**Kick-off: five-axis gantry machining centre**

We are starting on a large gantry machining centre for workshops that cut aluminium plate, moulds and patterns. Today they clamp long work several times and lose accuracy each time. We build to order, four a year, each for one customer's hall. Later customers will ask for other table lengths.

**Work**
- Plate up to 9 m × 1.7 m.
- Blocks up to 1.3 m wide and 600 mm high, on 300 mm risers, machined on top and all four sides in one clamping. They weigh up to 9 t and are at least 2 m long.
- Finished work true to 0.1 mm in any metre.

**Cutting**
- The customer's HSK-F63 holders, with cutters up to 8 kg and 80 mm across.
- At least 20,000 rpm and 8 kW.
- 1 kN at the cutter's tip from any side.
- Rapid moves of 25 m/min along and across the table, 12 m/min vertically.

**Hall**
- Flat concrete floor, no pit. The bay is 16 m × 6 m with 6 m clear height, and everything that moves must stay inside it.
- The machine may weigh 25 t. The crane lifts 5 t.
- A wall runs along the left side and takes anchors. It offers 400 V three-phase at 63 A, and air at 6 bar. The feed from the wall must leave 2.5 m of headroom.

**People and safety**
- The operator needs a strip 550 mm wide beside the work, inside the gantry.
- The customer fences the bay and supplies a light barrier.
- A stop button must be in reach at the operator's post, at the gantry and at both ends of the table.
- Running into an end stop at full speed must do no damage.
- The vertical axis must hold if power, air or any one drive element fails.
- Chips fly everywhere; guides must survive them.

---

## What the work asks of the travels

The cutter's tip sits 350 mm from the tilting axis A. To mill a side with a level cutter, the ram must therefore stand 350 mm outside it: a 1.3 m block needs 2.0 m across. I give 10,000 × 2,420 × 1,400 mm between the buffers; the controller stops 20 mm before each. A swings ±100° and C turns ±220°.

Load cases:
- 1 kN at the tip: 1 kN × 0.35 m = 350 N m about A or C, and 1 kN × 0.65 m = 650 N m tilting C's bearing.
- 9 t on two supports.
- About 7.8 t of travelling gantry (estimate).

## What should move

| Choice | Option | At the brief's limits | Result |
|---|---|---|---|
| Layout | Table travels under a fixed gantry | 9 m table + 9 m travel = 18 m | Over the 16 m bay |
| | Beam runs on raised side walls | Two 12.6 × 2.3 m box walls of 10 mm plate add 9 t and save about 3 t of legs: 28.6 t | Over 25 t |
| | Gantry travels on low rails | 14.2 m swept, 22.6 t | Chosen |
| Long drive | Ball screw, 60 mm core | Whirls near 110 rpm over 10 m; 25 m/min at 40 mm lead needs 625 rpm | Fails |
| | Rack on each leg | 3,000 rpm ÷ 20 × 200 mm = 30 m/min | Chosen |
| Head drive | Gearless motor filling C's 196 mm seat, 100 mm long | Scaled from a 4.3 N m motor of 115 × 25 mm: 4.3 × (196/115)² × 4 = 50 N m of 350 | Fails |
| | That 4.3 N m motor with a 160:1 strain wave reducer | 382 N m | Chosen |

## A bed the crane can lift

The bed is 12.6 m long. Half of it would weigh about 5.6 t, more than the crane lifts. I make it in four sections of about 2.8 t. Each is 3,150 mm long: three racks, or thirty rail-screw pitches. Rails and racks reach across the splices. Other table lengths come from adding or leaving out sections.

Four 300 × 150 × 12 tubes tie each section's girders together. Even with all 90 kN on the middle of one tube, 90 × 2.79 / 4 = 63 kN m over 490 cm³ gives 128 MPa, well inside S355. Seven bearers stand 1,575 mm apart, with two skimmed plates at the near end. The last two bearers lie beyond the cutter and only support stock.

Bare, the tubes would cross the operator's strip as 210 mm steps every 790 mm. A steel grating screwed to each tube makes it one deck. At the ends of a section a corner of the grating is cut out, 60 × 50 mm, as it would otherwise strike the girder's end plate and splice bolts. The grating's ends reach 265 mm past the tube's flat: 1.5 kN there on four 40 × 3 mm bars gives 1,500 × 265 / 4 / 800 = 124 MPa, where mild steel yields at 235.

The table sits 305 mm right of centre. That leaves 620 mm for the operator on the left, but only 25 mm at the right leg, and 10 mm at its oil nipple, so trip bumpers lead that leg both ways.

## Legs, beam and the overhanging ram

The ram hangs 626 mm ahead of the foremost X carriages. Each leg therefore stands on a long foot, with four size 45 carriages 1,750 mm apart. The worst takes about 18 kN (estimate) of its 94.5 kN rating.

The beam is a closed box, 700 × 1,020 mm. The overhang twists it with about 14 kN × 0.84 m = 12 kN m, which moves the tip by some 0.04 mm at table height.

## Force on each axis

| Axis | Needed | Available, continuously unless stated |
|---|---|---|
| X | 7.8 t × 0.5 m/s² + 1 kN cut + about 1 kN drag = 5.9 kN | 2 × 15 N m × 20 × 0.94 / 0.0318 m = 17.7 kN |
| Y | 1.44 t × 2.5 m/s² + 2 kN = 5.6 kN | 10 N m × 20 × 0.94 / 0.0318 m = 5.9 kN; 14.8 kN at the motor's 25 N m peak, for speeding up |
| Z, without air | 6.7 kN weight + 1 kN cut = 7.7 kN | 15 N m × 2 × 0.87 × 2π / 0.01 m = 16.4 kN; nut 59 kN |
| C | 350 N m | Motor 4.3 × 160 × 0.6 = 413 N m; reducer 382 N m |
| A | 350 + 27 (8 kg cutter held level) = 377 N m | As C |

The X gearboxes see 282 of their 360 N m. C's reducer bearing takes the 650 N m tilt against 850 N m.

## Holding the ram up

A 50 × 10 ball screw moves the ram through a 2:1 belt. If the belt broke, a motor brake would hold nothing. Two air cylinders therefore carry 2 × 2,720 N of the 6.7 kN, and their spring-applied rod locks hold 2 × 5,000 N without air, screw or belt. A sensor watches the belt and trips the stop circuit.

## Pieces and how they are made

At four machines a year, with changing lengths, castings would need patterns that are seldom used again. Cut and welded plate needs none.

| Pieces | Material | Process | What it asks of the shape |
|---|---|---|---|
| Bed, legs, beam, saddle, ram | S355; ram tube S235 | Laser, plasma or saw; weld; stress relieve; mill and grind | Raised pads with stock, finished on the whole frame |
| Covers, guards, cabinet, wall tray | S235; cabinet backplate 5052-H32; tray joiners DX51D | Laser or punch, fold; bars and tubes sawn | Constant bends, screws open from outside |
| Table plates | 6061-T6 | Router | Sunk screws, so the top can be skimmed |
| Fork, caps, spindle carrier, C housing | 6061-T6 | Milled or turned | Each seat opens straight to a face |
| C sleeve, trunnion, drive flange | 42CrMo4 | Turned | Concentric steps |
| Spindle shells | PA12 | Powder printing | Pockets open towards the carrier |
| Guard windows | Polycarbonate | Router | Clearance holes for warm growth |

Bought: rails, racks, gearboxes, servos, ball screw, reducers, torque motors, brakes, encoders, cylinders, chains, gratings, brushes, bumpers, electrics and a liquid-cooled 10 kW, 24,000 rpm HSK-F63 spindle.

## Power and air to a moving head

A self-supporting steel chain runs in a tray on the wall and feeds the beam's left end. A second chain lies on the beam, and a third arches to the ram. The fork's lines hang free for 2.1 m and pass through the hollow C axis, so C's turn is spread along them. The cabinet rides behind the left leg.

## Assembly and service

1. Join, level and grout the bed; fit bearers, rails, racks and gratings.
2. Fit the feet, X drives and legs; square the beam on them, then ream and dowel the joint.
3. Hang the saddle with its ram, then the head.
4. Fit cabinet, chains, covers and guards.

Gearboxes slide 2 mm to reset their mesh. The head parts at a plug and a coupling behind the upper ram cover. Leg hatches open to the X motors.

## Check against the brief

- **Plate 9 × 1.7 m:** met, 9.96 × 1.88 m.
- **Block, five sides:** met. Width 1.53 m; a level 80 mm cutter reaches down to 230 mm above the table; the ram's covers clear blocks 710 mm high.
- **9 t:** met in the bed tubes. The worst levelling foot is estimated at 49 of 60 kN, to be tested.
- **Holder, speed, power:** met, HSK-F63, 24,000 rpm, 10 kW.
- **1 kN with 8 kg:** met on C, 350 of 382 N m. A has almost no reserve with the cutter level, 377 of 382 N m, as the spindle's own off-balance comes on top; to be tested. That off-balance must first be worked out from the spindle's mass and centre of gravity. If it exceeds 5 N m, A needs a counterweight at the spindle's tail or a larger reducer.
- **Rapids:** met, 30, 30 and 15 m/min.
- **0.1 mm per metre:** to be tested. Aluminium grows 0.012 mm per metre and kelvin more than the steel racks, so 8 K away from 20 °C uses it all up, and the controller must correct for temperature. How far thin plate gives between the bearers, and what packing it needs there, has to be worked out.
- **Bay:** met, 14.2 × 5.2 m and 5.3 m high, on levelling feet without a pit.
- **Mass and lift:** met, 22.6 t and 2.8 t.
- **Supply:** met, 30 kW is 43 A, and stays within 63 A down to a power factor of 0.69; air at 6 bar.
- **Headroom:** met, 2.78 m. One stop cable and one earth wire cross the floor to the wall, where people would trip over them, so each lies under a steel cover 15 mm high. The other stop cable runs under the table.
- **Operator's strip:** met. It is 620 mm wide, and 570 mm beside the cabinet. The gratings over the bed tubes make it one deck, 250 mm above the floor.
- **Stop buttons:** partly met, at the console, both legs and both table ends, but not yet where cutting is started, outside the fence. The customer's light barrier joins the same safety relay.
- **End stops:** buffers take 1,660, 410 and 470 J against an estimated 1,290, 320 and 315 J; to be tested.
- **Vertical hold:** met for loss of power, air or belt, 10 kN against 6.7 kN; the drop before the locks bite is to be tested. Missed for a broken ball screw, nut or pulley key: no sensor reports it, so the locks stay open until the next stop. A scale between saddle and ram must be compared with the Z motor's encoder, and drop the locks through the stop circuit as soon as the two disagree. Which device compares them, how far they may differ, and how it opens the stop circuit, whose relay has no input left, has to be worked out. The model that follows has neither this scale nor the bellows and buttons asked for below; all of them, and the customer's fence, must be settled before its release.
- **Chips:** partly met. Bellows cover the Y guides, and the X carriages have wipers, but the X racks, and the Z rails and ball screw behind the ram, lie open. The Z rails and screw need shared bellows from the saddle to both ends of the ram, as one on the screw alone would have only the buffer's 55 mm to fold into; how they fold over the 1,400 mm travel and pass the air cylinders has to be worked out. On the open X racks a chip would be rolled in between the teeth, so a brush sweeps them ahead of and behind each pinion.

Other weak spots: the cabinet passes the wall at about 360 mm, too close for a person, so the fence is essential. It does not protect an operator already inside it, so trip bumpers 800 mm wide lead the cabinet both ways where it stands out beside the bed. The guards shield only the two sides, each over one metre, so the customer's fence must be of closed panels, with a door at the light barrier, all of a height and thickness worked out for a thrown piece of cutter. Cutting must start from a button outside the fence, with a stop button beside it, and only when the door is locked and the keys carried in by all who entered are back. Where these two buttons stand, and how they are wired, has to be worked out with the customer's door.

design.py (build123d, millimetres) builds the pieces and their assembly, and ends with product, the parts list, where each made piece names the folder of its shop programs. Part 1 of 7:

FILE: design.py
"""Five-axis travelling gantry mill. The portal runs along y (X axis), the saddle along x (Y axis), the ram along z."""
import math
from functools import cache
from types import SimpleNamespace as Sizes

from build123d import *


# ---- Standards
PITCH = {3: 0.5, 4: 0.7, 5: 0.8, 6: 1, 8: 1.25, 10: 1.5, 12: 1.75, 16: 2, 20: 2.5, 24: 3}
CLEAR = {3: 3.4, 4: 4.5, 5: 5.5, 6: 6.6, 8: 9, 10: 11, 12: 13.5, 20: 22, 24: 26}  # ISO 273
SINK = {4: 8, 6: 11, 8: 15, 10: 18, 12: 20}  # counterbores for ISO 4762
CAP_HEAD = {3: (5.5, 2.5), 4: (7, 3), 5: (8.5, 4), 6: (10, 5), 8: (13, 6), 10: (16, 8), 12: (18, 10), 20: (30, 17)}  # across, key
BUTTON_HEAD = {3: (5.7, 1.65, 2), 4: (7.6, 2.2, 2.5), 5: (9.5, 2.75, 3), 6: (10.5, 3.3, 4), 8: (14, 4.4, 5)}  # across, high, key
HEXAGON = {4: (7, 2.8, 3.2), 6: (10, 4, 5.2), 8: (13, 5.3, 6.8), 10: (16, 6.4, 8.4), 20: (30, 12.5, 18), 24: (36, 15, 21.5)}  # flats, head, nut
WASHER, WIDE_WASHER, TOOTHED_WASHER, END_WASHER = (12, 6.4, 1.6), (15, 5.3, 2), (11, 6.4, 0.7), (48, 11, 4)  # outside, bore, thickness
SERRATED_WASHER = (10, 6.4, 0.7)  # safety washer S6, as small as the screw's head
FLANGE_WASHER, HEAD_WASHER = (20, 10.5, 2), (16, 8.4, 1.6)  # ISO 7089 M10 and M8
GRIND, LEAD_IN, SLIP = 0.5, 0.5, 0.04  # stock on ground faces; chamfer of seats; play of a spigot
WELD_STOCK = 5 + GRIND  # stays on a frame's seats and joint faces until it is welded and stress relieved
SHOULDER, WHEEL_RELIEF, END_RELIEF = 5 + GRIND, (4, 0.5), 2  # a guide's reference edge over its seat, and the groove at its foot; how far plates and pads end short of a joint
WIDE_SLIP, PRESS, LIGHT_PRESS = 0.1, 0.02, 0.01  # play of a spigot over 150; interference of a pressed seat, and of a bearing's
FLOAT, END_GAP, END_THREAD = 0.02, 1, (10, 22)  # play of an outer bearing ring; how far a shaft ends inside its hub; its tapped centre, DIN 332
DOWEL, BLOCK_DOWEL, RACK_DOWEL, HEAD_DOWEL = 20, 12, 10, 8  # ISO 2338
DOWEL_SLOT = Sizes(w=HEAD_DOWEL + FLOAT, travel=2, depth=14)  # a pair's second dowel only clocks the joint, so the pair's distance may scatter
CIRCLIP = Sizes(groove=57, slot=2.15, t=2, w=5.8, gap=6.3, hole=2.5)  # DIN 471 60 x 2
BEND_R, WINDOW_R, FIT_GAP = 3, 30, 0.5  # inside radius of sheet; corners of openings; gap at a welded edge
# Cut edges that are drawn square are deburred by hand, 0.2 to 0.5, before the piece or its weldment is coated.
EDGE_BREAK = 0.5  # at 45 degrees, along the bed, table, legs, hatches, cabinet panels and tray

# ---- Guides and rack drives, the same on X and Y
RAIL45 = Sizes(w=45, h=38, waist=33, pitch=105, screw=12, sink=17, top=60, gap=9.5, block_w=120, body=86, flange=22, block_l=171, steel_l=129, holes=(80, 100), hole=12)
RAIL35 = Sizes(w=34, h=29, waist=25, pitch=80, screw=8, sink=12, top=48, gap=7.5, block_w=100, body=68, flange=18, block_l=138, steel_l=106, holes=(62, 82), hole=9)
STRIP_T = 0.3  # clip-on cover strip of a rail
PAD_W, PAD_T = 80, 25 - SHOULDER
RACK = Sizes(length=1050, pitch=10, module=3, helix=19.53, face=29, back=26, hole_y=17, hole_pitch=150, sink=9, dowels=750, seat_w=30, play=0.05)
PINION_TEETH, PINION_LIFT = 20, 1
PINION_R = PINION_TEETH * RACK.pitch / math.tau
DECK_T, DECK_SINK = 40 - 2 * GRIND, 13  # foot and saddle plate
DECK_LOW = PAD_T + RAIL45.top
DECK_TOP = DECK_LOW + DECK_T
FLANGE = Sizes(pilot=130, circle=165, square=142, corners=190, t=14)  # IEC 72 flange FF165
GEARBOX = Sizes(length=160, d=124, hole=12, reach=DECK_TOP - PAD_T - PINION_LIFT, ratio=20)
SPLINE = Sizes(tip=39.6, root=36, teeth=18, tooth=3.2)  # DIN 5480 W40 x 2 x 18
JACK = Sizes(travel=2, lug=(64, 16, 18), y=-108, screws=44, axis=9, thread=8, length=25)  # slides a gearbox towards its rack, to set the mesh and take up wear
BRUSH = Sizes(x=110, d=24, neck=16, stud=8, reach=12, chips=460)  # oils a rack; the last: how far ahead of and behind an X pinion its like sweeps off the chips
SERVO = Sizes(shaft=28, reach=58, shoulder=5, body=130, long=270, short=230, plug=(85, 45))
STOP = Sizes(t=50, w=100, h=60, screws=64, axis=40, thread=10)
# The buffers give 70 % of their height. At full speed X carries 1290 J, Y 320 J and Z 315 J, rotors and screw included.
X_BUFFER, Y_BUFFER = Sizes(d=75, h=110, stud=STOP.thread, reach=28), Sizes(d=50, h=60, stud=STOP.thread, reach=28)  # two at each end
Z_BUFFER = Sizes(d=100, bore=60, h=55, seat=(120, 56, 16), sink=11)  # a ring round the ball screw at each end
SENSOR = Sizes(length=30, w=20, ear=12, ear_t=4, screws=42, lead=5)
LIMIT = Sizes(h=26, early=10, cam=(120, 16), cam_h=50, z_cam_h=32, x=(400, 85), y=(380, 130), z=(-180, -45), x_duct=(400, 30), y_duct=(380, 190))  # places on foot, saddle and riser

# ---- Bed
SECTION, SECTIONS, BED_END, TRACK_X, X_GAUGE = 3150, 4, 3970, 1555, 300
GIRDER = Sizes(z=40, sole_w=640, sole_t=20, web_h=190, web_t=20, top_w=460, top_t=25, rib_t=15, end_w=600, end_t=25 - GRIND, vent=60, gusset=(150, 60), gusset_off=45)
WEB_Z = GIRDER.z + GIRDER.sole_t
GIRDER_TOP = WEB_Z + GIRDER.web_h + GIRDER.top_t
SPLICE = (500, 110)  # bolts between two sections
LEVELLER_Y, OUTER_FEET, INNER_FEET = 275, (-1400, 0, 1400), (-1450, -790, 0, 790, 1450)  # the inner row carries the table, with a foot to each side of every cross member
LEVELLERS = [(x, LEVELLER_Y) for x in OUTER_FEET] + [(x, -LEVELLER_Y) for x in INNER_FEET]
GIRDER_L = SECTION - 2 * END_RELIEF  # only the ground end plates meet at a splice
RAIL_STAGGER, RACK_STAGGER = 1050, 450  # how far rails and racks reach over each splice
X_STOP = (1440, -30)
CROSS = Sizes(w=300, h=150, wall=12, r=24, count=4, length=2 * TRACK_X - X_GAUGE - GIRDER.web_t)
CROSS_PITCH = SECTION / CROSS.count
GRATING = Sizes(x=-1002, w=615, length=783, h=40, bar=3, bars=19, pitch=34, rods=(76, 9), rod=5, lug=(40, 5), screws=(510, 228), notch=(60, 50))  # one on each cross member, for the operator; the notch clears a girder's end plate and splice bolts
TABLE_X, TABLE_W, TABLE_T = 305, 1990, 25 - GRIND
BEARER = Sizes(w=150, h=350, wall=10, r=20, count=7, cap_w=120, grid=250, foot=260, foot_t=15, bolts=206, foot_pitch=850)
BEARER_Z = WEB_Z + CROSS.h + BEARER.foot_t
TABLE_Z = BEARER_Z + BEARER.h
TABLE_Y = -7985  # middle of the three beams under the plates
NEAR_PLATE, FAR_PLATE, TABLE_EDGE, TABLE_SINK, TABLE_CORNER = 1125, 535, 80, 11, 2

# ---- Legs
FOOT = Sizes(y=1015, length=2360, w=460, blocks=1750, strikers=2010, fixture=(1400, 300))
LEG = Sizes(inner=1325, outer=2050, heel=1785, knee_z=1390, haunch_z=2210, top=2680, low_depth=2030, top_depth=1000, front_t=12, wall=10, end_t=25 - GRIND, inset=25, margin=80, rim=110)
SOLE_Z = GIRDER_TOP + DECK_TOP
LEG_LOW, LEG_HIGH = SOLE_Z + LEG.end_t, LEG.top - LEG.end_t
HAUNCH = LEG_HIGH - LEG.haunch_z  # at 45 degrees
LEG_DECKS = (1410, 2170)  # diaphragms
LEG_BOLTS = [(x, y) for y in (-42, 2072) for x in (-165, -55, 55, 165)] + [(x, y) for y in (765, 1265) for x in (-175, 175)]
SOLE_WINDOW, LEG_DUCT, LEG_DUCT_Z = (260, 1580), (200, 220), 770
HATCH = Sizes(w=700, h=560, lap=35, t=3, up=480)
TOE_STRIP = Sizes(w=10, h=20, length=1950, z=520)
NIPPLE = Sizes(at=(1700, 1585), thread=10, reach=16)  # on the inner wall: from its front, and down from the haunch

# ---- Beam
BEAM = Sizes(length=3990, h=1020, depth=700, front_t=20, back_t=12, floor_t=25 - GRIND, roof_t=12, rib_t=15, ribs=7, rim=90)
BEAM_TOP = LEG.top + BEAM.h
BEAM_ROOM = (BEAM.depth - BEAM.front_t - BEAM.back_t, BEAM.h - BEAM.floor_t - BEAM.roof_t)
BEAM_BOLTS = [(x, y) for x in (950, 1100, 1250, 1500, 1700, 1900) for y in (80, 630)]
BEAM_DOWELS, RISER_DUCT, RISER_WINDOW = [(1025, 80), (1800, 630)], (1690, 320), (320, 360)
ROOF_DUCT, AIR_DUCT = (430, 160, 220), (125, 3200, 80)  # x, length, width; x, z, diameter
Y_MID, Y_GAUGE, Y_BLOCKS, Y_STOP_Z, Y_PINION, Y_RACK_X = 3195, 750, 800, (-215, -105), 440, 375
Y_REACH = 1210  # a level cutter stays 45 from the guard, and still clears it with the buffers squeezed
Y_STOP_X = Y_REACH + STOP.t + Y_BUFFER.h
FRAME = Sizes(length=4250, h=1050, depth=115, lip=25, back=55, t=3, end_t=20, end_w=100, end_screws=60, screw_pitch=450, screw_up=40)
BELLOWS = Sizes(y=86, depth=42, h=1040, pleats=36, t=1.2, tab=12, plate=3, screw_y=98, screw_pitch=280)  # they run 20 deep behind the lips of the frame
END_COVER_T, TOW_PLATE_T = 3, 10
TOW = Sizes(w=200, h=300, wall=8, r=16, y=230, length=775, duct=70)
CRADLE = Sizes(x=(-1050, 190), y=(1100, 1500), z=(2590, 2900), t=3, end_t=10, root=(2720, 3300), lap=20, gauge=(570, 160))
RECEIVER = Sizes(d=300, length=950, axis=175, feet=(600, 340), foot_t=6)

# ---- Guards, console and cabinet
GUARD = Sizes(x=1600, tube=40, wall=5, r=8, front=-1040, back=-10, z=505, top=2420, mount_top=2390, waist=1360, rail_h=60, rail_t=12, lap=10, pane=6, panel=2, foot_t=5, foot_x=1330, lip=45)
GUARD_BOLTS, PANE_SCREWS = (650, 1180, 1710, 2240), (1440, 1740, 2040, 2340)  # heights
CONSOLE = Sizes(x=-1900, z=1130, w=380, h=480, top=250, low=445, t=3, back_t=5, bolts=(160, 150), bolt_z=325, duct=40, screen_up=315, stop=(100, 62), beacon=(-45, -130))
SCREEN = Sizes(w=350, h=380, bezel=6, cut=(316, 346), screws=(334, 364), depth=45)
CABINET = Sizes(x=-1982, y=2190, z=560, w=1440, depth=450, h=1830, t=3, lip=40, floor_t=6, post=(80, 6), jamb=(25, 6), sill=(40, 6), door_t=2, bolts=(1200, 340), bearer=60, bearer_wall=8, bearer_r=12, duct=(180, 140), layers=((0, 14), (42, 26)))
GUSSET = Sizes(t=20, apart=220, top=1000)
BACKPLATE = Sizes(w=1300, h=1340, z=1110, t=8, bar=(40, 20), screws=(600, 1280))
DOOR_SCREWS = (680, 560)
GASKET = Sizes(w=28, t=3, squeezed=2, inset=2)
MODULES = {  # width, height, depth, and places on the backplate
    "drive": ((90, 300, 230), [(-560 + 110 * k, 380) for k in range(6)]),
    "inverter": ((200, 380, 240), [(190, 340)]),
    "resistor": ((80, 380, 90), [(520, 340)]),
    "controller": ((300, 200, 120), [(-440, -150)]),
    "safety": ((46, 110, 115), [(-200, -150)]),
    "supply": ((90, 130, 125), [(100, -150)]),
    "filter": ((110, 260, 110), [(310, -200)]),
    "isolator": ((130, 160, 130), [(500, -200)]),
    "breakers": ((220, 110, 80), [(420, -510)]),
}
MODULE_EAR, MODULE_EAR_T = 12, 3
FAN = Sizes(w=225, t=80, bore=220, hub=96, screws=170, z=300, pitch=260, blades=7)
FILTER = Sizes(w=250, t=24, grip=4, slots=(150, 8, 13), z=650)
GROMMET = Sizes(lip=8, t=3)
EARTH = Sizes(cabinet=[(200 - 50 * k, -560) for k in range(7)], floor=(0, -75), panel=(0, -700), leg=(210, 1190), bed=(-1490, 280), saddle=(470, 230), ram=[(190, -30), (190, 30)], fork=(48, -15), barrel=(12, 0, 18), t=1)
CHILLER, INLET = (280, 480, 400), (160, 96, 90)
SHELF = Sizes(w=450, start=10, depth=550, t=6, flange=110, chiller=(40, 275), bumper=-60)  # behind the right leg
BUMPER = Sizes(w=250, h=100, depth=150, z=520, plate_t=5, screws=150, lead=(0, -30))
CABINET_BUMPER = Sizes(w=800, z=-80, screws=230)  # as wide as the cabinet stands out beside the bed; its screws pass under the bearers
STATION = Sizes(box=(68, 68, 52), hatch=(0, 190), bearer=(-900, 100))  # stop buttons on the legs and at the table's ends
BOARD = Sizes(w=160, h=80, t=1.6, screws=(75, 70), post=8, at=(-300, -470), terminals=33, brakes=(-60, -44, -28, -12, 12, 28), lamp=44, supply=60, control=-30)

# ---- Cable chains and wall tray
CHAIN = Sizes(w=200, h=70, side=12, bar=6, bar_l=60, bar_inset=9, pitch=90, pin=20, foot=90, foot_t=4, screw_x=60, screws=120)
TRAY = Sizes(x=-2325, z=2930, w=275, h=150, t=3, length=1870, count=6, end=2850, holes=17, slots=(80, 30, 8), bead=(1760, 12, 9), screws=230, edge=15, joiner=(60, 140, 2), joiner_screws=(30, 80))
WALL = Sizes(x=-3090, tube=60, wall=5, r=8, low=2780, high=3560, arm=860, tie=40, tie_run=500, anchors=700)
FLOOR_COVER = Sizes(half=60, slope=(40, 28), h=12, t=3, start=-3070, anchors=102, stop=2370, earth=1060)  # over the lines that cross the floor to the wall
X_CHAIN = Sizes(r=225, at=1180, fixed=-3195)
Y_CHAIN = Sizes(r=125, at=1150, fixed=650, y=250, moving=625)
Z_CHAIN = Sizes(r=200, at=4555, x=420, moving=4200)
LYING_LINKS = {"X": 48, "Y": 1, "Z": 9}
TOW_Z = TRAY.z + TRAY.t + CHAIN.h + 2 * X_CHAIN.r + TOW.h / 2

# ---- Saddle: x from the ram's middle, y from the plate's front, z from between the rails
SADDLE_W, SADDLE_H, SADDLE_OIL = 1160, 980, (1040, 560)  # the last: holes for the oil lines
RISER, Z_GAUGE, Z_BLOCK_PITCH = Sizes(w=120, h=110 - SHOULDER, length=900), 460, 365
Z_PAD = Sizes(w=60, t=20 - SHOULDER, length=2560, z=1360)
HOOD = Sizes(inner=295, left=305, right=520, h=990, z=-55, back=22, depth=460, bevel=85, t=2, frame_t=12, frames=(-306, 306, 566), rim=50, screws=(80, 320), duct=(420, 115), notch=(200, 130))
MAST = Sizes(x=445, w=290, h=200, skirt=170, t=5, back=490, end_t=8, stay_t=15, stay_low=445)
MAST_COVER = Sizes(gap=10, flange=55, lip=50, z=(-305, 60), t=2, screws=[(115, -40), (115, -160)])
CYLINDER = Sizes(x=120, bore=80, rod=25, square=95, screws=72, stroke=1500, out=46, extension=100, piston=30, cap=50, lock=110, shelf_t=25 - GRIND, shelf_hole=49, port=72, ports=28)  # ISO 15552
LUBRICATOR, REGULATOR = ((140, 230, 130), (-450, 60)), ((120, 90, 80), (440, -210))
LAMP = Sizes(x=-455, z=-270, screws=50, head=(-25, 30, 235), yaw=-20, tilt=120)

# ---- Ram: x and y from its middle line, z from its underside
RAM = Sizes(x=-410, z=1980, w=580, depth=400, h=2700, wall=5, r=8, back_t=8, floor_t=25 - GRIND, tail=120, top_t=10, rib_t=6, ribs=(650, 1150, 1650, 2100), rim=70, down=830, up=570)
RAM_BACK = RAM.depth / 2
RAM_Y = -(DECK_TOP + RISER.h + RAIL35.top + Z_PAD.t + RAM_BACK)
RAM_WINDOWS, RAM_WINDOW, TOOL_VALVE = (380, 2335), (340, 370), ((60, 120, 70), (-195, 0))
THRUST_WEB = Sizes(t=15, foot=55, head=88)  # behind the screws of the upper bearing block
PLUGS = Sizes(plate=(520, 150, 8), y=-45, hood=(56, 100, 80), tail=(40, 84, 20), electric=(130, 0), fluid=(-115, 0))  # where the head's lines part from the ram's
SKIN = Sizes(w=480, t=2, cheek_t=4, top=2745, brow=(-220, 2545), face=-320, upper_seam=1680, shoulder=1645, bulge=-470, bulge_z=(1280, 615), lower_seam=915, chin=70, hem=30, batten=(60, 8), screws=(165, 30))
CHAIN_BOX = Sizes(x=528, low=1970, high=2240, back=-235, t=4)
BOX_DUCT, BOX_WINDOW = (CHAIN_BOX.back - CHAIN.h / 2, CHAIN_BOX.low + 86), (50, 144, 10)
SCREW_Y = 280  # ball screw and cylinders
BALL = Sizes(d=50, lead=10, nut=75, flange=110, flange_t=16, circle=93, journal=40, tail=35, end=32)  # DIN 69051
NUT_BLOCK = Sizes(w=136, t=80, nose=70, top=315, screws=(100, 40), play=0.6)
BEARING_BLOCK = Sizes(w=136, t=50, nose=50, bore=72, depth=29.7, through=62, screws=(108, 24), dowels=60, cap=98, cap_t=10, circle=85, grip=47)
NUT_Z = Y_MID + NUT_BLOCK.top - RAM.z
UPPER_BLOCK_Z = NUT_Z + BALL.flange_t + Z_BUFFER.seat[2] + RAM.down + Z_BUFFER.h
LOWER_BLOCK_Z = NUT_Z - NUT_BLOCK.t - RAM.up - Z_BUFFER.h
BLOCK_BASE = SCREW_Y - RAM_BACK - Z_PAD.t
SCREW_TO_SADDLE = -DECK_TOP - RAM_Y - SCREW_Y
BELT = Sizes(pitch=8, teeth=(24, 48), w=30, t=3, centres=254, take_up=5, z=2568, slot=(150, 90), slot_z=2603, sensor=(42, 108), sensor_h=15, sensor_duct=(32, 160))  # HTD 8M
MOTOR_DECK_Z, MOTOR_DECK_T = 2540, 10
BELT_GUARD = Sizes(w=138, depth=150, ear=30, h=120, t=2, screws=(174, 80))

# ---- Head: from the crossing of the C and A axes
HEAD_DROP, TOOL_TIP, C_RANGE, A_RANGE = 300, 350, 220, 100
EGG_R, EGG_UPPER_R, FORK_DEPTH = 205, 470, 250
CHEEK = Sizes(inner=78, outer=143, top=200, land=8, mouth=178, screws=[(92, 92), (48, 120)], dowel=(68, 100), duct_w=44)
CHEEK_DUCTS = ((90, 120), (129, 0))  # floor and lower end of the two steps of the cable way
IDLER_DUCTS = (CHEEK_DUCTS[0], (113, 0))
CAP = Sizes(land=4, top=199.8, notch=185, lip=3, screws=[(75, -70), (70, 95)], seat=12, dowel=95, duct_to=110, duct_depth=36)
BRIDGE = Sizes(top=284, bore=44, clamp=12, squeeze=0.6, seat=25, sleeve_seat=60, duct_w=46, ducts=((256, 35), (190, 65)), lid=(155.5, 84, 2), lid_screws=64)
WAVE = Sizes(flange=175, flange_t=14, circle=158, body=140, seat=30, end=70, input_end=78, output=118, output_circle=88, shaft=55, bore=46, input=64, input_circle=55, ratio=160)  # size 40, from the output face
TORQUE = Sizes(d=115, bore=87, rotor_bore=72, stack=(78.5, 103.5), winding=6.5, winding_d=109, floor=111.5, room=111)  # from the output face
BRAKE = Sizes(armature=66, bore=44, at=88, t=4, spring=0.5, gap=0.2, shim=0.5, rivet=3, rivet_head=(5, 1), d=65, flange=82, circle=72)
PILOT, FLANGE_GRIP = 2, 3.8  # recess that centres a reducer's output; steel under the drive flange's screws
SLEEVE = Sizes(d=150, spigot=70, spigot_h=3, circle=134, angles=(36, 72, 108, 144, 216, 252, 288, 324), grip=8)
C_CASE = Sizes(flange=236, flange_t=14, d=196, shoulder=55, upper=156, top=122, mouth=180, circle=218, lead=(0, 49))
LINER = Sizes(d=40, bore=35, press=0.04, collar=(44, 4), mouth=(37, 4), top=145, bearing=(40, 52, 7))
CARRIER = Sizes(w=150, depth=240, h=190, corner=25, relief=121, recess=176, floor=63, ties=(142, 68), shell_screws=(70, 190))
TRUNNION = Sizes(seal=(70, 90, 10), bearing=(60, 78, 10), mouth=86, pocket=112, bore=32, end=132, play=0.4, boss=130, flare=[(124, 63), (92, 77), (48, 84)], throat=95)
IDLER_CASE = Sizes(d=104, play=1, flange=138, flange_t=8, circle=122)
LOOP = Sizes(bend=30, x=158, room=188, floor=126, depth=31, duct_to=128)  # the slack turn of the spindle's lines in the idler cap
WAY = Sizes(w=40, side=(62, 50), back=(25, 70), groove=42, lid=(98, 135, 2), lid_screws=(70, 88), lid_screw_z=16, crown=(52, 5), bay=(84, 80))  # the lines' way round the spindle: length and depth
SPINDLE = Sizes(d=120, flange=143, flange_t=15, circle=132, nose=195, tail=150, flat=(20, 100), socket=12)
SOCKETS = {"power": (28, -28, 122), "sensors": (14, -2, 133), "purge": (9, -2, 111), "drawbar": (11, 14, 122), "feed": (14, 32, 131), "return": (14, 32, 112)}  # on the spindle's tail: across, x, z
BUNDLE_X = -3
SPINDLE_LINES = [  # socket, diameter, and place in the liner of C
    *[("power", 5, BUNDLE_X + x, y) for x in (-7, 7) for y in (-7, 7)], ("sensors", 5, -9, 0), ("purge", 4, -13.5, 3), ("drawbar", 6, 3.5, 0), ("feed", 8, BUNDLE_X, -4.5), ("return", 8, BUNDLE_X, 4.5)]
FORK_LINES = {"motor": (8, 12.5, 2), "encoder": (5, BUNDLE_X, 13.5), "earth": (5, 10, -10)}
CROWN, CHIN = Sizes(shoulder=50, taper=28, d=136, top=84, wall=4), Sizes(h=78, taper=14, bore=144)
ENCODER = Sizes(d=81.5, w=10, hub=56, h=18, gap=0.2, reader=(25, 35), screws=28, screw_r=58, set_screws=(135, 225))
A_FACE = CARRIER.w / 2 - PILOT

BED_START = BED_END - SECTIONS * SECTION
X_FREE = SECTION / 2 - X_STOP[0] + STOP.t + X_BUFFER.h + FOOT.strikers / 2
# The ranges end on the buffers. The controller, which reads absolute encoders, stops each axis 20 before them, and the limit switches trip 10 before them.
# From each tool's measured length it also keeps the tip off the table and inside the guards; a level tool longer than the one fitted has that much less Y.
X_RANGE = [BED_START + X_FREE - FOOT.y, BED_END - X_FREE - FOOT.y]
Y_RANGE = [-Y_REACH - RAM.x, Y_REACH - RAM.x]
Z_RANGE = [-RAM.down, RAM.up]
MAST_TOP = BEAM_TOP + 2 * Y_CHAIN.r - Y_MID
Z_CHAIN_Y = CHAIN_BOX.back - CHAIN.h / 2 + Z_CHAIN.r
MAST_FACE = RAM_Y + Z_CHAIN_Y + Z_CHAIN.r + CHAIN.h / 2 + DECK_TOP

UP = (Align.CENTER, Align.CENTER, Align.MIN)
ADD, CUT = Mode.ADD, Mode.SUBTRACT
HERE, FRONT, BACK, SIDE, FLIP = Location(), Rot(90, 0, 0), Rot(-90, 0, 0), Location(Plane.YZ), Rot(180, 0, 0)
SIDES, HALF_TURN = (1, -1), Rot(0, 0, 180)
REAR = HALF_TURN * FRONT


# ---- Patterns and features
def row(pitch, count):
    return [pitch * (k - (count - 1) / 2) for k in range(count)]


def grid(dx, dy, nx=2, ny=2, at=(0, 0)):
    return [(at[0] + x, at[1] + y) for x in row(dx, nx) for y in row(dy, ny)]


def polar(r, angle):
    return r * math.cos(math.radians(angle)), r * math.sin(math.radians(angle))


def ring(d, count, start=0, at=(0, 0)):
    return [(at[0] + x, at[1] + y) for x, y in (polar(d / 2, start + 360 * k / count) for k in range(count))]


def paired(points):
    return [(side * x, y) for side in (1, -1) for x, y in points]


def spots(points, z=0):
    return [Pos(x, y, z) for x, y in points]


def on(*levels):
    """Each place of each level, within each place of the level before it."""
    places = [HERE]
    for level in levels:
        places = [a * b for a in places for b in (level if isinstance(level, list) else [level])]
    return places


def outline(points, mode=ADD):
    Polygon(*points, align=None, mode=mode)


def span(x0, x1, y0, y1, mode=ADD):
    outline([(x0, y0), (x1, y0), (x1, y1), (x0, y1)], mode)


def pierce(points, d, mode=CUT):
    with Locations(*points):
        Circle(d / 2, mode=mode)


def window(at, w, h, r=WINDOW_R, mode=CUT):
    with Locations(at):
        RectangleRounded(w, h, r, mode=mode)


def bore(places, d, depth):
    """Holes that go down from each place."""
    with Locations(*places):
        Cylinder(d / 2, depth, align=(Align.CENTER, Align.CENTER, Align.MAX), mode=CUT)


def seat(place, d, depth):
    """A fitting bore with its lead-in."""
    bore([place], d, depth)
    with Locations(place * Pos(0, 0, -LEAD_IN)):
        Cone(d / 2, d / 2 + LEAD_IN, LEAD_IN, align=UP, mode=CUT)


def dowel_seats(place, half):
    """A hole and, in line with it, a slot for two dowels that stand half to each side of the place along its x."""
    bore([place * Pos(half, 0)], HEAD_DOWEL, DOWEL_SLOT.depth)
    with BuildSketch(Plane(place * Pos(-half, 0))) as slot:
        SlotCenterToCenter(DOWEL_SLOT.travel, DOWEL_SLOT.w)
    extrude(slot.sketch, -DOWEL_SLOT.depth, mode=CUT)


def break_rim(plate, slots=False):
    """Breaks both edges of a flat plate's outline, and of its slots."""
    under, *_, top = plate.faces().filter_by(Plane.XY).sort_by(Axis.Z)
    wires = [face.outer_wire() for face in (under, top)] + [wire for face in (under, top) for wire in face.inner_wires() if slots and len(wire.edges()) > 1]
    chamfer([edge for wire in wires for edge in wire.edges()], EDGE_BREAK)


def disc(d, z0, z1, mode=ADD, at=(0, 0)):
    with Locations((*at, z0)):
        Cylinder(d / 2, z1 - z0, align=UP, mode=mode)


def block(w, depth, z0, z1, mode=ADD, at=(0, 0)):
    with Locations((*at, z0)):
        Box(w, depth, z1 - z0, align=UP, mode=mode)


def key(d, z0, z1, mode=ADD):
    """DIN 6885 key on a shaft of 28 to 32, or its way in the hub."""
    block(10 if d > 30 else 8, 6.6 if mode == CUT else 6, z0, z1, mode, (0, d / 2))


def spline(grow, z0, z1, mode=ADD):
    """The gearbox's splined shaft, or its way in the pinion; the involute flanks are straight here"""
    with BuildSketch(Plane.XY.offset(z0)) as face:
        Circle((SPLINE.root + grow) / 2)
        with PolarLocations(SPLINE.root / 2, SPLINE.teeth):
            Rectangle(SPLINE.tip - SPLINE.root, SPLINE.tooth + grow)
    extrude(face.sketch, z1 - z0, mode=mode)


def beside(path, t):
    """The line that runs t to the left of a path."""
    ways = [(Vector(b) - Vector(a)).normalized() for a, b in zip(path, path[1:])]
    left = [Vector(-w.Y, w.X) for w in ways]
    moved = [Vector(p) + (a + b) * (t / (1 + a.dot(b))) for p, a, b in zip(path, [left[0], *left], [*left, left[-1]])]
    return [(p.X, p.Y) for p in moved]


def folded(path, t, r=BEND_R):
    """Section of a folded sheet that lies to the left of a path."""
    other = beside(path, t)
    with BuildSketch() as section:
        outline([*path, *other[::-1]])
        for a, b, c, twin in zip(path, path[1:], path[2:], other[1:]):
            turns_left = (Vector(b) - Vector(a)).cross(Vector(c) - Vector(b)).Z > 0
            for corner, radius in ((b, r + t * turns_left), (twin, r + t * (not turns_left))):
                fillet(section.vertices().sort_by_distance((*corner, 0))[0], radius)
    return section.sketch


def hollow(w, h, wall, r):
    """Section of a box tube."""
    with BuildSketch() as section:
        RectangleRounded(w, h, r)
        RectangleRounded(w - 2 * wall, h - 2 * wall, r - wall, mode=CUT)
    return section.sketch


def stepped(outside, inside):
    """Half section (r, z) of a turned piece from its steps (diameter, from, to), with a lead-in on each edge."""
    points = [Vector(d / 2, z) for d, *ends in outside for z in ends] + [Vector(d / 2, z) for d, *ends in inside for z in ends][::-1]
    section = []
    for a, b, c in zip([points[-1], *points], points, [*points[1:], points[0]]):
        edge = (b - a).cross(c - b).Z > 0 and b.X > 0
        section += [b + (n - b).normalized() * LEAD_IN for n in (a, c)] if edge else [b]
    return [(round(p.X, 3), round(p.Y, 3)) for p in section]


def turned(section, mode=ADD):
    with BuildSketch(Plane.XZ) as half:
        outline(section)
    revolve(half.sketch, Axis.Z, mode=mode)


def rail_holes(rail, length):
    return grid(rail.pitch, 0, round(length / rail.pitch), 1)


def rack_holes(length):
    return grid(RACK.hole_pitch, 0, round(length / RACK.hole_pitch), 1)


def rack_dowels(length):
    return [p for x in row(RACK.length, length // RACK.length) for p in grid(RACK.dowels, 0, 2, 1, (x, 0))]


def block_holes(rail, blocks):
    return [p for at in blocks for p in grid(*rail.holes, at=at)]


def stop_holes(stops):
    return [p for at in stops for p in grid(0, STOP.screws, 1, 2, at)]


def module_holes(size, at):
    return grid(0, size[1] + MODULE_EAR, 1, 2, at)


def sensor_holes(at=(0, 0)):
    return grid(SENSOR.screws, 0, 2, 1, at)


JACK_SCREWS, BRUSH_AT = grid(JACK.screws, 0, 2, 1), (BRUSH.x, PINION_R - RACK.module - BRUSH.d / 2 - SLIP)
CHIP_BRUSH_AT = grid(2 * BRUSH.chips, 0, 2, 1, (0, BRUSH_AT[1]))


def drive_seat(x):
    """A rack drive's place on a foot or the saddle. The slot's flanks take the feed force, and the gearbox slides between them."""
    top = Pos(x, 0, DECK_T)
    with BuildSketch(Plane(top)) as slot:
        SlotCenterToCenter(JACK.travel, FLANGE.pilot, rotation=90)
    extrude(slot.sketch, -DECK_T, mode=CUT)
    with BuildSketch(Plane(top)) as mouth:
        SlotCenterToCenter(JACK.travel, FLANGE.pilot + 2 * LEAD_IN, rotation=90)
    extrude(mouth.sketch, -2 * LEAD_IN, taper=45, mode=CUT)
    bore(on(top, spots(ring(FLANGE.circle, 4))), 10, DECK_T)
    bore(on(top * Pos(0, JACK.y), spots(JACK_SCREWS)), 8, 20)
    bore([Pos(x, 0) * Pos(*BRUSH_AT) * FLIP], BRUSH.stud, 20)


# ---- Bed
X_STOPS = grid(2 * X_STOP[0], 0, 2, 1, (0, X_STOP[1]))
BEARER_FEET = row(BEARER.foot_pitch, 3)
PLATE_MIDDLE = {NEAR_PLATE: (NEAR_PLATE - TABLE_W) / 2, FAR_PLATE: (TABLE_W - FAR_PLATE) / 2}
BEARER_STATION = Pos(STATION.bearer[0], BEARER.w / 2, STATION.bearer[1]) * REAR


def table_screws(length):
    return grid(BEARER.foot_pitch, length - 2 * TABLE_EDGE, 3, 2)


def make_girder_sole():
    with BuildPart() as sole:
        with BuildSketch():
            Rectangle(GIRDER_L, GIRDER.sole_w)
            pierce(LEVELLERS, CLEAR[24])
            pierce([EARTH.bed], 6)
        extrude(amount=GIRDER.sole_t)
        break_rim(sole)
    return sole.part


def make_girder_web():
    with BuildPart() as web:
        block(SECTION - 2 * GIRDER.end_t, GIRDER.web_h, 0, GIRDER.web_t)
    return web.part


def make_girder_rib():
    with BuildPart() as rib:
        with BuildSketch():
            Rectangle(X_GAUGE - GIRDER.web_t, GIRDER.web_h)
            pierce([(0, 0)], GIRDER.vent)
        extrude(amount=GIRDER.rib_t)
    return rib.part


def make_girder_gusset():
    low, high = GIRDER.gusset
    with BuildPart() as gusset:
        with BuildSketch():
            outline([(0, 0), (low, 0), (low, GIRDER.rib_t), (high, GIRDER.web_h), (0, GIRDER.web_h)])
        extrude(amount=GIRDER.rib_t)
    return gusset.part


def make_girder_end():
    with BuildPart() as end:
        with BuildSketch():
            Rectangle(GIRDER.end_w, GIRDER.web_h)
            pierce([(0, 0)], GIRDER.vent)
            pierce(grid(*SPLICE), CLEAR[20])
            pierce(grid(SPLICE[0], 0, 2, 1), DOWEL)
        extrude(amount=GIRDER.end_t)
    return end.part


def make_girder_top():
    with BuildPart() as top:
        with BuildSketch():
            Rectangle(GIRDER_L, GIRDER.top_w)
            pierce(stop_holes(X_STOPS), 12)
        extrude(amount=GIRDER.top_t)
        break_rim(top)
    return top.part


def pad(length, w, t, holes, thread):
    with BuildPart() as bar:
        with BuildSketch():
            Rectangle(length, w)
            pierce(holes, thread)
        extrude(amount=t)
    return bar.part


def guide_seat(length, w, t, guide_w):
    """A bar whose seat and reference shoulder are finished in one setting of its weldment."""
    groove = WHEEL_RELIEF[0] + GRIND
    with BuildPart() as bar:
        block(length, w, 0, t + SHOULDER)
        block(length, w, t, t + SHOULDER, CUT, (0, (guide_w - w) / 2))
        block(length, groove, t - WHEEL_RELIEF[1], t, CUT, (0, (guide_w - groove) / 2))
    return bar.part


def rail_pad(rail, run, w, t):
    """One of the two bars that lie end to end under a run of rail"""
    length = run / 2 - 2 * END_RELIEF
    with BuildPart() as bar:
        add(guide_seat(length, w, t, rail.w))
        bore(spots(rail_holes(rail, length), t), rail.screw, t)
    return bar.part


def pad_pair(run, z=0):
    return spots(grid(run / 2, 0, 2, 1), z)


def make_x_rail_pad():
    return rail_pad(RAIL45, SECTION, PAD_W, PAD_T)


def rack_seat(stagger):
    """The racks are clocked parallel to the rail, spaced with a gauge rack and screwed tight; then the dowel holes are drilled and reamed through rack and seat together."""
    dowels = [((x + stagger + SECTION / 2) % SECTION - SECTION / 2, y) for x, y in rack_dowels(SECTION)]
    with BuildPart() as bar:
        add(pad(GIRDER_L, RACK.seat_w, PAD_T, rack_holes(SECTION), 8))
        bore(spots(dowels, PAD_T), RACK_DOWEL, PAD_T)
    return bar.part


def make_rack_seat():
    return rack_seat(RACK_STAGGER)


def limit_cam(h):
    with BuildPart() as cam:
        block(*LIMIT.cam, 0, h)
    return cam.part


def make_limit_cam():
    return limit_cam(LIMIT.cam_h)


def make_cross_member():
    with BuildPart() as tube:
        extrude(Plane.YZ * hollow(CROSS.w, CROSS.h, CROSS.wall, CROSS.r), CROSS.length / 2, both=True)
        bore([p for x in BEARER_FEET for p in spots(grid(BEARER.bolts, BEARER.bolts, at=(TABLE_X + x, 0)), CROSS.h / 2)], 12, CROSS.wall)
        bore(spots(grid(*GRATING.screws, at=(GRATING.x, 0)), CROSS.h / 2), 8, CROSS.wall)
    return tube.part


def make_bearer():
    with BuildPart() as tube:
        extrude(Plane.YZ * hollow(BEARER.w, BEARER.h, BEARER.wall, BEARER.r), TABLE_W / 2, both=True)
        bore(on(BEARER_STATION, spots(module_holes(STATION.box, (0, 0)))), 5, BEARER.wall)
    return tube.part


def make_bearer_cap():
    return pad(TABLE_W, BEARER.cap_w, TABLE_T, grid(BEARER.grid, 0, 8, 1), 16)  # M16 for work clamps


def make_bearer_foot():
    return pad(BEARER.foot, BEARER.foot, BEARER.foot_t, grid(BEARER.bolts, BEARER.bolts), CLEAR[12])


def make_table_beam():
    with BuildPart() as tube:
        add(make_bearer())
        bore([Pos(middle + y, 0, BEARER.h / 2) for length, middle in PLATE_MIDDLE.items() for x, y in table_screws(length) if x == 0], 10, BEARER.wall)
    return tube.part


def table_plate(length):
    with BuildPart() as plate:
        block(TABLE_W, length, 0, TABLE_T)
        fillet(plate.edges().filter_by(Axis.Z), TABLE_CORNER)
        break_rim(plate)
        with Locations(*spots(table_screws(length), TABLE_T)):
            CounterBoreHole(CLEAR[10] / 2, SINK[10] / 2, TABLE_SINK)
            CounterSinkHole(CLEAR[10] / 2, SINK[10] / 2 + LEAD_IN, counter_sink_angle=90)
    return plate.part


def make_near_table_plate():
    return table_plate(NEAR_PLATE)


def make_far_table_plate():
    return table_plate(FAR_PLATE)


def make_stop_block():
    with BuildPart() as stop:
        block(STOP.t, STOP.w, 0, STOP.h)
        with Locations(*spots(stop_holes([(0, 0)]), STOP.h)):
            CounterBoreHole(CLEAR[12] / 2, SINK[12] / 2, DECK_SINK)
        bore([Pos(STOP.t / 2, 0, STOP.axis) * SIDE], STOP.thread, STOP.t)
    return stop.part


def make_jack_lug():
    t = JACK.lug[1]
    with BuildPart() as lug:
        add(pad(*JACK.lug, JACK_SCREWS, CLEAR[8]))
        bore([Pos(0, -t / 2, JACK.axis) * FRONT], JACK.thread, t)
    return lug.part


# ---- Legs: x from the inner face, z from the top of the sole
X_BLOCKS = grid(FOOT.blocks, X_GAUGE)
X_STRIKERS = grid(FOOT.strikers, 0, 2, 1, (0, X_STOP[1]))
LEG_W, LEG_H, LEG_MID = LEG.outer - LEG.inner, LEG_HIGH - LEG_LOW, TRACK_X - LEG.inner
TOE, HEEL, KNEE = (0, 0), (LEG.heel - LEG.inner, 0), (LEG_W, LEG.knee_z - LEG_LOW)
HIP, PEAK, ARMPIT = (LEG_W, LEG_H), (-HAUNCH, LEG_H), (0, LEG.haunch_z - LEG_LOW)
SPLAY = math.atan2(KNEE[0] - HEEL[0], KNEE[1])
RAKE = math.atan2(LEG.low_depth - LEG.top_depth, LEG_H)
KNEE_MITRE = LEG.wall * math.tan(SPLAY / 2)
LEG_WALLS = {  # from corner, to corner, and how far short of each the square-cut plate ends
    "shin": (HEEL, KNEE, 0, KNEE_MITRE),
    "outer": (KNEE, HIP, KNEE_MITRE, 0),
    "haunch": (PEAK, ARMPIT, LEG.wall - EDGE_BREAK, -EDGE_BREAK),  # its broken edges bear on the cap and the inner wall
    "inner": (ARMPIT, TOE, 0, 0),
}
HATCH_SCREWS = [p for p in grid((HATCH.w + HATCH.lap) / 2, (HATCH.h + HATCH.lap) / 2, 3, 3) if p != (0, 0)]
CONSOLE_BOLTS = grid(*CONSOLE.bolts, at=(0, CONSOLE.bolt_z))


def leg_depth(z):
    return LEG.low_depth - z * math.tan(RAKE)


def make_foot():
    with BuildPart() as foot:
        with BuildSketch():
            RectangleRounded(FOOT.length, FOOT.w, 20)
            pierce([(FOOT.y - y, x) for x, y in LEG_BOLTS], 20)
            pierce(stop_holes(X_STRIKERS), 12)
            pierce(grid(*FOOT.fixture), CLEAR[6])
            pierce([LIMIT.x_duct], CLEAR[20])
        extrude(amount=DECK_T)
        with Locations(*spots(block_holes(RAIL45, X_BLOCKS), DECK_T)):
            CounterBoreHole(CLEAR[12] / 2, SINK[12] / 2, DECK_SINK)
        drive_seat(0)
        bore(on(spots(sensor_holes(LIMIT.x)), FLIP), 5, 14)
        bore(on(spots(CHIP_BRUSH_AT), FLIP), BRUSH.stud, 20)
    return foot.part


def make_leg_sole():
    with BuildPart() as sole:
        with BuildSketch():
            span(-FOOT.w / 2, FOOT.w / 2, -LEG.margin, LEG.low_depth + LEG.margin)
            window((0, FOOT.y), *SOLE_WINDOW)
            pierce(LEG_BOLTS, CLEAR[20])
            pierce([(y, FOOT.y - x) for x, y in block_holes(RAIL45, X_BLOCKS)], CLEAR[20])  # the carriages' screws come out through these
        extrude(amount=LEG.end_t)
    return sole.part


def leg_front():
    with BuildPart() as front:
        with BuildSketch():
            outline([TOE, HEEL, KNEE, HIP, PEAK, ARMPIT])
            pierce([(GUARD.x - GUARD.tube - LEG.inner, z - LEG_LOW) for z in GUARD_BOLTS], 10)
        extrude(amount=LEG.front_t)
        break_rim(front)
    return front.part


def make_right_leg_front():
    with BuildPart() as front:
        add(leg_front())
        bore([Pos(BUMPER.w / 2, BUMPER.z + BUMPER.lead[1] - LEG_LOW, LEG.front_t)], CLEAR[12], LEG.front_t)
    return front.part


def make_left_leg_front():
    console = Pos(-CONSOLE.x - LEG.inner, CONSOLE.z - LEG_LOW, LEG.front_t)
    with BuildPart() as front:
        add(leg_front())
        bore(on(console, spots(CONSOLE_BOLTS)), 8, LEG.front_t)
        bore([console * Pos(0, CONSOLE.bolt_z)], CONSOLE.duct, LEG.front_t)
    return front.part


def leg_wall(name):
    a, b, short_a, short_b = LEG_WALLS[name]
    length = math.dist(a, b)
    depth = lambda s: leg_depth(a[1] + (b[1] - a[1]) * s / length)
    with BuildPart() as wall:
        with BuildSketch():
            outline([(LEG.front_t, short_a), (depth(short_a), short_a), (depth(length - short_b), length - short_b), (LEG.front_t, length - short_b)])
            if name == "shin":
                window((FOOT.y, HATCH.up), HATCH.w, HATCH.h)
                pierce([(FOOT.y + x, HATCH.up + y) for x, y in HATCH_SCREWS], 6)
            if name == "inner":
                pierce([EARTH.leg], 6)
                pierce([NIPPLE.at], NIPPLE.thread)
        extrude(amount=LEG.wall)
        break_rim(wall)
    return wall.part


def make_leg_shin():
    return leg_wall("shin")


def make_leg_outer_wall():
    return leg_wall("outer")


def make_leg_haunch():
    return leg_wall("haunch")


def make_leg_inner_wall():
    return leg_wall("inner")


def make_leg_back():
    t, top = LEG.wall, LEG_H - LEG.wall * math.sin(RAKE)
    armpit = ARMPIT[1] + t * math.tan(math.pi / 8)
    room = [(t, 0), (HEEL[0] - t / math.cos(SPLAY), 0), (LEG_W - t, KNEE[1] + KNEE_MITRE), (LEG_W - t, top), (t - top + armpit, top), (t, armpit)]
    with BuildPart() as back:
        with BuildSketch():
            outline([(x, z / math.cos(RAKE)) for x, z in room])
            window((LEG_MID, (LEG_DUCT_Z - LEG_LOW) / math.cos(RAKE)), *LEG_DUCT)
        extrude(amount=t)
    return back.part


def leg_diaphragm(z):
    w, depth = LEG_W - 2 * LEG.wall, leg_depth(z + LEG.wall - LEG_LOW) - LEG.inset - LEG.front_t
    with BuildPart() as diaphragm:
        with BuildSketch():
            span(0, w, 0, depth)
            window((w / 2, depth / 2), w - 2 * LEG.rim, depth - 2 * LEG.rim)
        extrude(amount=LEG.wall)
    return diaphragm.part


def make_lower_leg_diaphragm():
    return leg_diaphragm(LEG_DECKS[0])


def make_upper_leg_diaphragm():
    return leg_diaphragm(LEG_DECKS[1])


def make_leg_cap():
    with BuildPart() as cap:
        with BuildSketch():
            span(-HAUNCH - LEG.end_t, LEG_W, 0, LEG.top_depth)
            with Locations((-LEG.inner, 0)):
                window(RISER_DUCT, *RISER_WINDOW)
                pierce(BEAM_BOLTS, 24)
                pierce(BEAM_DOWELS, DOWEL)
        extrude(amount=LEG.end_t)
    return cap.part


def make_leg_hatch():
    with BuildPart() as hatch:
        with BuildSketch():
            RectangleRounded(HATCH.w + 2 * HATCH.lap, HATCH.h + 2 * HATCH.lap, 15)
            pierce(HATCH_SCREWS, CLEAR[6])
            pierce(module_holes(STATION.box, STATION.hatch), 5)
            pierce([STATION.hatch], CLEAR[24])
            with GridLocations(200, 30, 3, 5):
                SlotOverall(160, 8, mode=CUT)
        extrude(amount=HATCH.t)
        break_rim(hatch, slots=True)
    return hatch.part


def make_toe_strip():
    with BuildPart() as strip:
        block(TOE_STRIP.length, TOE_STRIP.h, 0, TOE_STRIP.w)
    return strip.part


# ---- Beam
ROOM_MID = (BEAM.front_t + BEAM_ROOM[0] / 2, LEG.top + BEAM.floor_t + BEAM_ROOM[1] / 2)
END_SCREWS = grid(BEAM_ROOM[0] - BEAM.rim, (BEAM_ROOM[1] - BEAM.rim) / 3, 2, 4)
TOW_AT = (TOW.y - ROOM_MID[0], TOW_Z - ROOM_MID[1])
TOW_X = -(BEAM.length + TOW.length) / 2 - TOW_PLATE_T
CHANNEL_L, BELLOWS_END = FRAME.length / 2, FRAME.length / 2 - FRAME.end_t
CHANNEL_SCREWS = [p for x in row(CHANNEL_L, 2) for p in grid(FRAME.screw_pitch, FRAME.h - 2 * FRAME.screw_up, 5, 2, (x, 0))]
BELLOWS_SCREWS = row(BELLOWS.screw_pitch, 4)
POST_SCREWS = [Pos(side * FRAME.h / 2, y, FRAME.end_t / 2) * Rot(0, 90 * side, 0) for side in SIDES for y in row(FRAME.end_screws, 2)]
Y_STOPS, Y_STRIKERS = [(x, z) for x in (-Y_STOP_X, Y_STOP_X) for z in Y_STOP_Z], [(0, z) for z in Y_STOP_Z]


def make_beam_front():
    with BuildPart() as front:
        with BuildSketch():
            span(-BEAM.length / 2, BEAM.length / 2, LEG.top - Y_MID, BEAM_TOP - Y_MID)
            pierce(stop_holes(Y_STOPS), 12)
            pierce(CHANNEL_SCREWS, 6)
        extrude(amount=BEAM.front_t)
    return front.part


def make_beam_back():
    with BuildPart() as back:
        with BuildSketch():
            span(-BEAM.length / 2, BEAM.length / 2, 0, BEAM.h)
            pierce([(AIR_DUCT[0], AIR_DUCT[1] - LEG.top)], AIR_DUCT[2])
        extrude(amount=BEAM.back_t)
    return back.part


def make_beam_floor():
    with BuildPart() as floor:
        with BuildSketch():
            span(-BEAM.length / 2, BEAM.length / 2, BEAM.front_t, BEAM.depth - BEAM.back_t)
            for at in paired([RISER_DUCT]):
                window(at, *RISER_WINDOW)
            pierce(paired(BEAM_BOLTS), CLEAR[24])
            pierce(paired(BEAM_DOWELS), DOWEL)
        extrude(amount=BEAM.floor_t)
    return floor.part


def make_beam_roof():
    with BuildPart() as roof:
        with BuildSketch():
            span(-BEAM.length / 2, BEAM.length / 2, BEAM.front_t, BEAM.depth - BEAM.back_t)
            window((ROOF_DUCT[0], Y_CHAIN.y), *ROOF_DUCT[1:])
            pierce(grid(0, CHAIN.screws, 1, 2, (Y_CHAIN.fixed - CHAIN.screw_x, Y_CHAIN.y)), 8)
        extrude(amount=BEAM.roof_t)
    return roof.part


def make_y_rail_pad():
    return rail_pad(RAIL45, BEAM.length, PAD_W, PAD_T)


def make_y_rack_seat():
    return rack_seat(0)


def make_beam_diaphragm():
    with BuildPart() as diaphragm:
        with BuildSketch():
            Rectangle(*BEAM_ROOM)
            window((0, 0), *(size - 2 * BEAM.rim for size in BEAM_ROOM), 80)
            pierce(END_SCREWS, 10)
        extrude(amount=BEAM.rib_t)
    return diaphragm.part


def make_beam_end_cover():
    return pad(*(size + 2 * BEAM.back_t for size in BEAM_ROOM), END_COVER_T, END_SCREWS, CLEAR[10])


def make_tow_plate():
    with BuildPart() as plate:
        with BuildSketch():
            Rectangle(*(size + 2 * BEAM.back_t for size in BEAM_ROOM))
            with Locations(TOW_AT):
                RectangleRounded(TOW.w + 30, TOW.h + 30, TOW.r)
            window(TOW_AT, TOW.w - 40, TOW.h - 40)
            pierce(END_SCREWS, CLEAR[10])
        extrude(amount=TOW_PLATE_T)
    return plate.part


def make_tow_arm():
    with BuildPart() as arm:
        extrude(Plane.YZ * hollow(TOW.w, TOW.h, TOW.wall, TOW.r), TOW.length / 2, both=True)
        bore(on(spots(grid(CHAIN.screws, 0, 2, 1, (TRAY.x - TOW_X, 0)), -TOW.h / 2), FLIP), 8, TOW.wall)
        bore([Pos(TRAY.x - TOW_X, -TOW.w / 2) * FRONT], TOW.duct, TOW.wall)
    return arm.part


def make_bellows_channel():
    with BuildPart() as channel:
        extrude(Plane.YZ * folded([(-FRAME.depth, FRAME.lip), (-FRAME.depth, 0), (0, 0), (0, FRAME.back)], FRAME.t), CHANNEL_L / 2, both=True)
        bore([Pos(x, 0, FRAME.screw_up) * BACK for x in row(FRAME.screw_pitch, 5)], CLEAR[6], FRAME.t)
        bore(spots(grid(CHANNEL_L - FRAME.end_t, FRAME.end_screws, at=(0, -FRAME.depth / 2)), FRAME.t), CLEAR[6], FRAME.t)
    return channel.part

def make_bellows_post():
    """It is screwed in between the channels' ends once the bellows has slid in."""
    with BuildPart() as post:
        add(pad(FRAME.h - 2 * FRAME.t, FRAME.end_w, FRAME.end_t, [(z, BELLOWS.screw_y - FRAME.depth / 2) for z in BELLOWS_SCREWS], 6))
        bore(POST_SCREWS, 6, 20)
    return post.part


def make_bellows_end_plate():
    return pad(BELLOWS.h, BELLOWS.depth, BELLOWS.plate, [(z, BELLOWS.y - BELLOWS.screw_y) for z in BELLOWS_SCREWS], CLEAR[6])


def make_cradle_end():
    near, far = CRADLE.y[0] - CRADLE.lap - BEAM.depth, CRADLE.y[1] + CRADLE.lap - BEAM.depth
    low, high, rim = (z - CRADLE.z[0] for z in (*CRADLE.root, CRADLE.z[1]))
    with BuildPart() as end:
        with BuildSketch():
            outline([(0, low), (near, low), (near, -CRADLE.lap), (far, -CRADLE.lap), (far, rim + CRADLE.lap), (0, high)])
        extrude(amount=CRADLE.end_t)
    return end.part


def make_cradle_trough():
    half, h = (CRADLE.y[1] - CRADLE.y[0]) / 2, CRADLE.z[1] - CRADLE.z[0]
    with BuildPart() as trough:
        extrude(Plane.YZ * folded([(-half, h), (-half, 0), (half, 0), (half, h)], CRADLE.t), (CRADLE.x[1] - CRADLE.x[0]) / 2, both=True)
        bore(spots(grid(*RECEIVER.feet), CRADLE.t), CLEAR[8], CRADLE.t)
        bore([Pos(CRADLE.gauge[0], -half, CRADLE.gauge[1]) * FRONT], PANEL_HOLE, CRADLE.t)
    return trough.part


# ---- Guards
GUARD_L, GUARD_MID = GUARD.back - GUARD.front, (GUARD.back + GUARD.front) / 2
GUARD_POSTS = [GUARD_MID + y for y in row(GUARD_L - GUARD.tube, 2)]
PANE_HOLES = [(y - GUARD_MID, z - GUARD.waist) for y in GUARD_POSTS for z in PANE_SCREWS]


def make_guard_post():
    with BuildPart() as post:
        extrude(hollow(GUARD.tube, GUARD.tube, GUARD.wall, GUARD.r), GUARD.top - GUARD.tube - GUARD.z)
        bore([Pos(GUARD.tube / 2, 0, z - GUARD.z) * SIDE for z in PANE_SCREWS], 5, GUARD.wall)
    return post.part


def make_guard_mount():
    with BuildPart() as post:
        extrude(hollow(GUARD.tube, GUARD.tube, GUARD.wall, GUARD.r), GUARD.mount_top - GUARD.z)
        for d, depth in ((CLEAR[10], GUARD.tube), (SINK[10], GUARD.wall)):  # the heads pass the front wall and bear on the rear one
            bore([Pos(0, -GUARD.tube / 2, z - GUARD.z) * FRONT for z in GUARD_BOLTS], d, depth)
    return post.part


def make_guard_top_rail():
    with BuildPart() as rail:
        extrude(hollow(GUARD.tube, GUARD.tube, GUARD.wall, GUARD.r), GUARD_L / 2, both=True)
    return rail.part


def make_guard_rail():
    """A flat bar behind the joint of panel and window, out of the cutter's reach."""
    half = GUARD_L / 2 - GUARD.tube
    with BuildPart() as rail:
        block(GUARD.rail_t, GUARD.rail_h, -half, half)
    return rail.part


def make_guard_panel():
    with BuildPart() as panel:
        with BuildSketch():
            span(GUARD.lap - GUARD_L / 2, GUARD_L / 2 - GUARD.lap, GUARD.z + GUARD.lap - GUARD.waist, -GUARD.lap)
        extrude(amount=GUARD.panel)
    return panel.part


def make_guard_window():
    with BuildPart() as pane:
        with BuildSketch() as face:
            span(GUARD.wall - GUARD_L / 2, GUARD_L / 2 - GUARD.wall, 0, GUARD.top - GUARD.lap - GUARD.waist)
            fillet(face.vertices(), GUARD.lap)
            pierce(PANE_HOLES, CLEAR[6])  # room for the pane to grow when warm
        extrude(amount=GUARD.pane)
    return pane.part


def make_guard_foot():
    inner = GUARD.foot_x - GUARD.x
    with BuildPart() as foot:
        extrude(Plane.XZ * folded([(GUARD.tube / 2, 0), (inner, 0), (inner, -GUARD.lip)], GUARD.foot_t, GUARD.r), -GUARD.front / 2, both=True)
    return foot.part


BUMPER_SCREWS = grid(BUMPER.screws, 0, 2, 1)
CABINET_BUMPER_SCREWS = grid(CABINET_BUMPER.screws, 0, 4, 1)


def bumper_plate(w, screws):
    with BuildPart() as plate:
        add(pad(w, BUMPER.h, BUMPER.plate_t, screws, CLEAR[6]))
        bore(spots([BUMPER.lead], BUMPER.plate_t), CLEAR[12], BUMPER.plate_t)
    return plate.part


def make_bumper_plate():
    return bumper_plate(BUMPER.w, BUMPER_SCREWS)


def make_cabinet_bumper_plate():
    return bumper_plate(CABINET_BUMPER.w, CABINET_BUMPER_SCREWS)


# ---- Console: from the middle of its lower back edge
CONSOLE_PATH = [(-CONSOLE.back_t, CONSOLE.h), (-CONSOLE.top, CONSOLE.h), (-CONSOLE.low, 0), (-CONSOLE.back_t, 0)]
DESK = Pos(0, -CONSOLE.low) * Rot(math.degrees(math.atan2(CONSOLE.h, CONSOLE.low - CONSOLE.top)), 0, 0)
PANEL_HOLE = 22.3  # IEC 60947-5-1
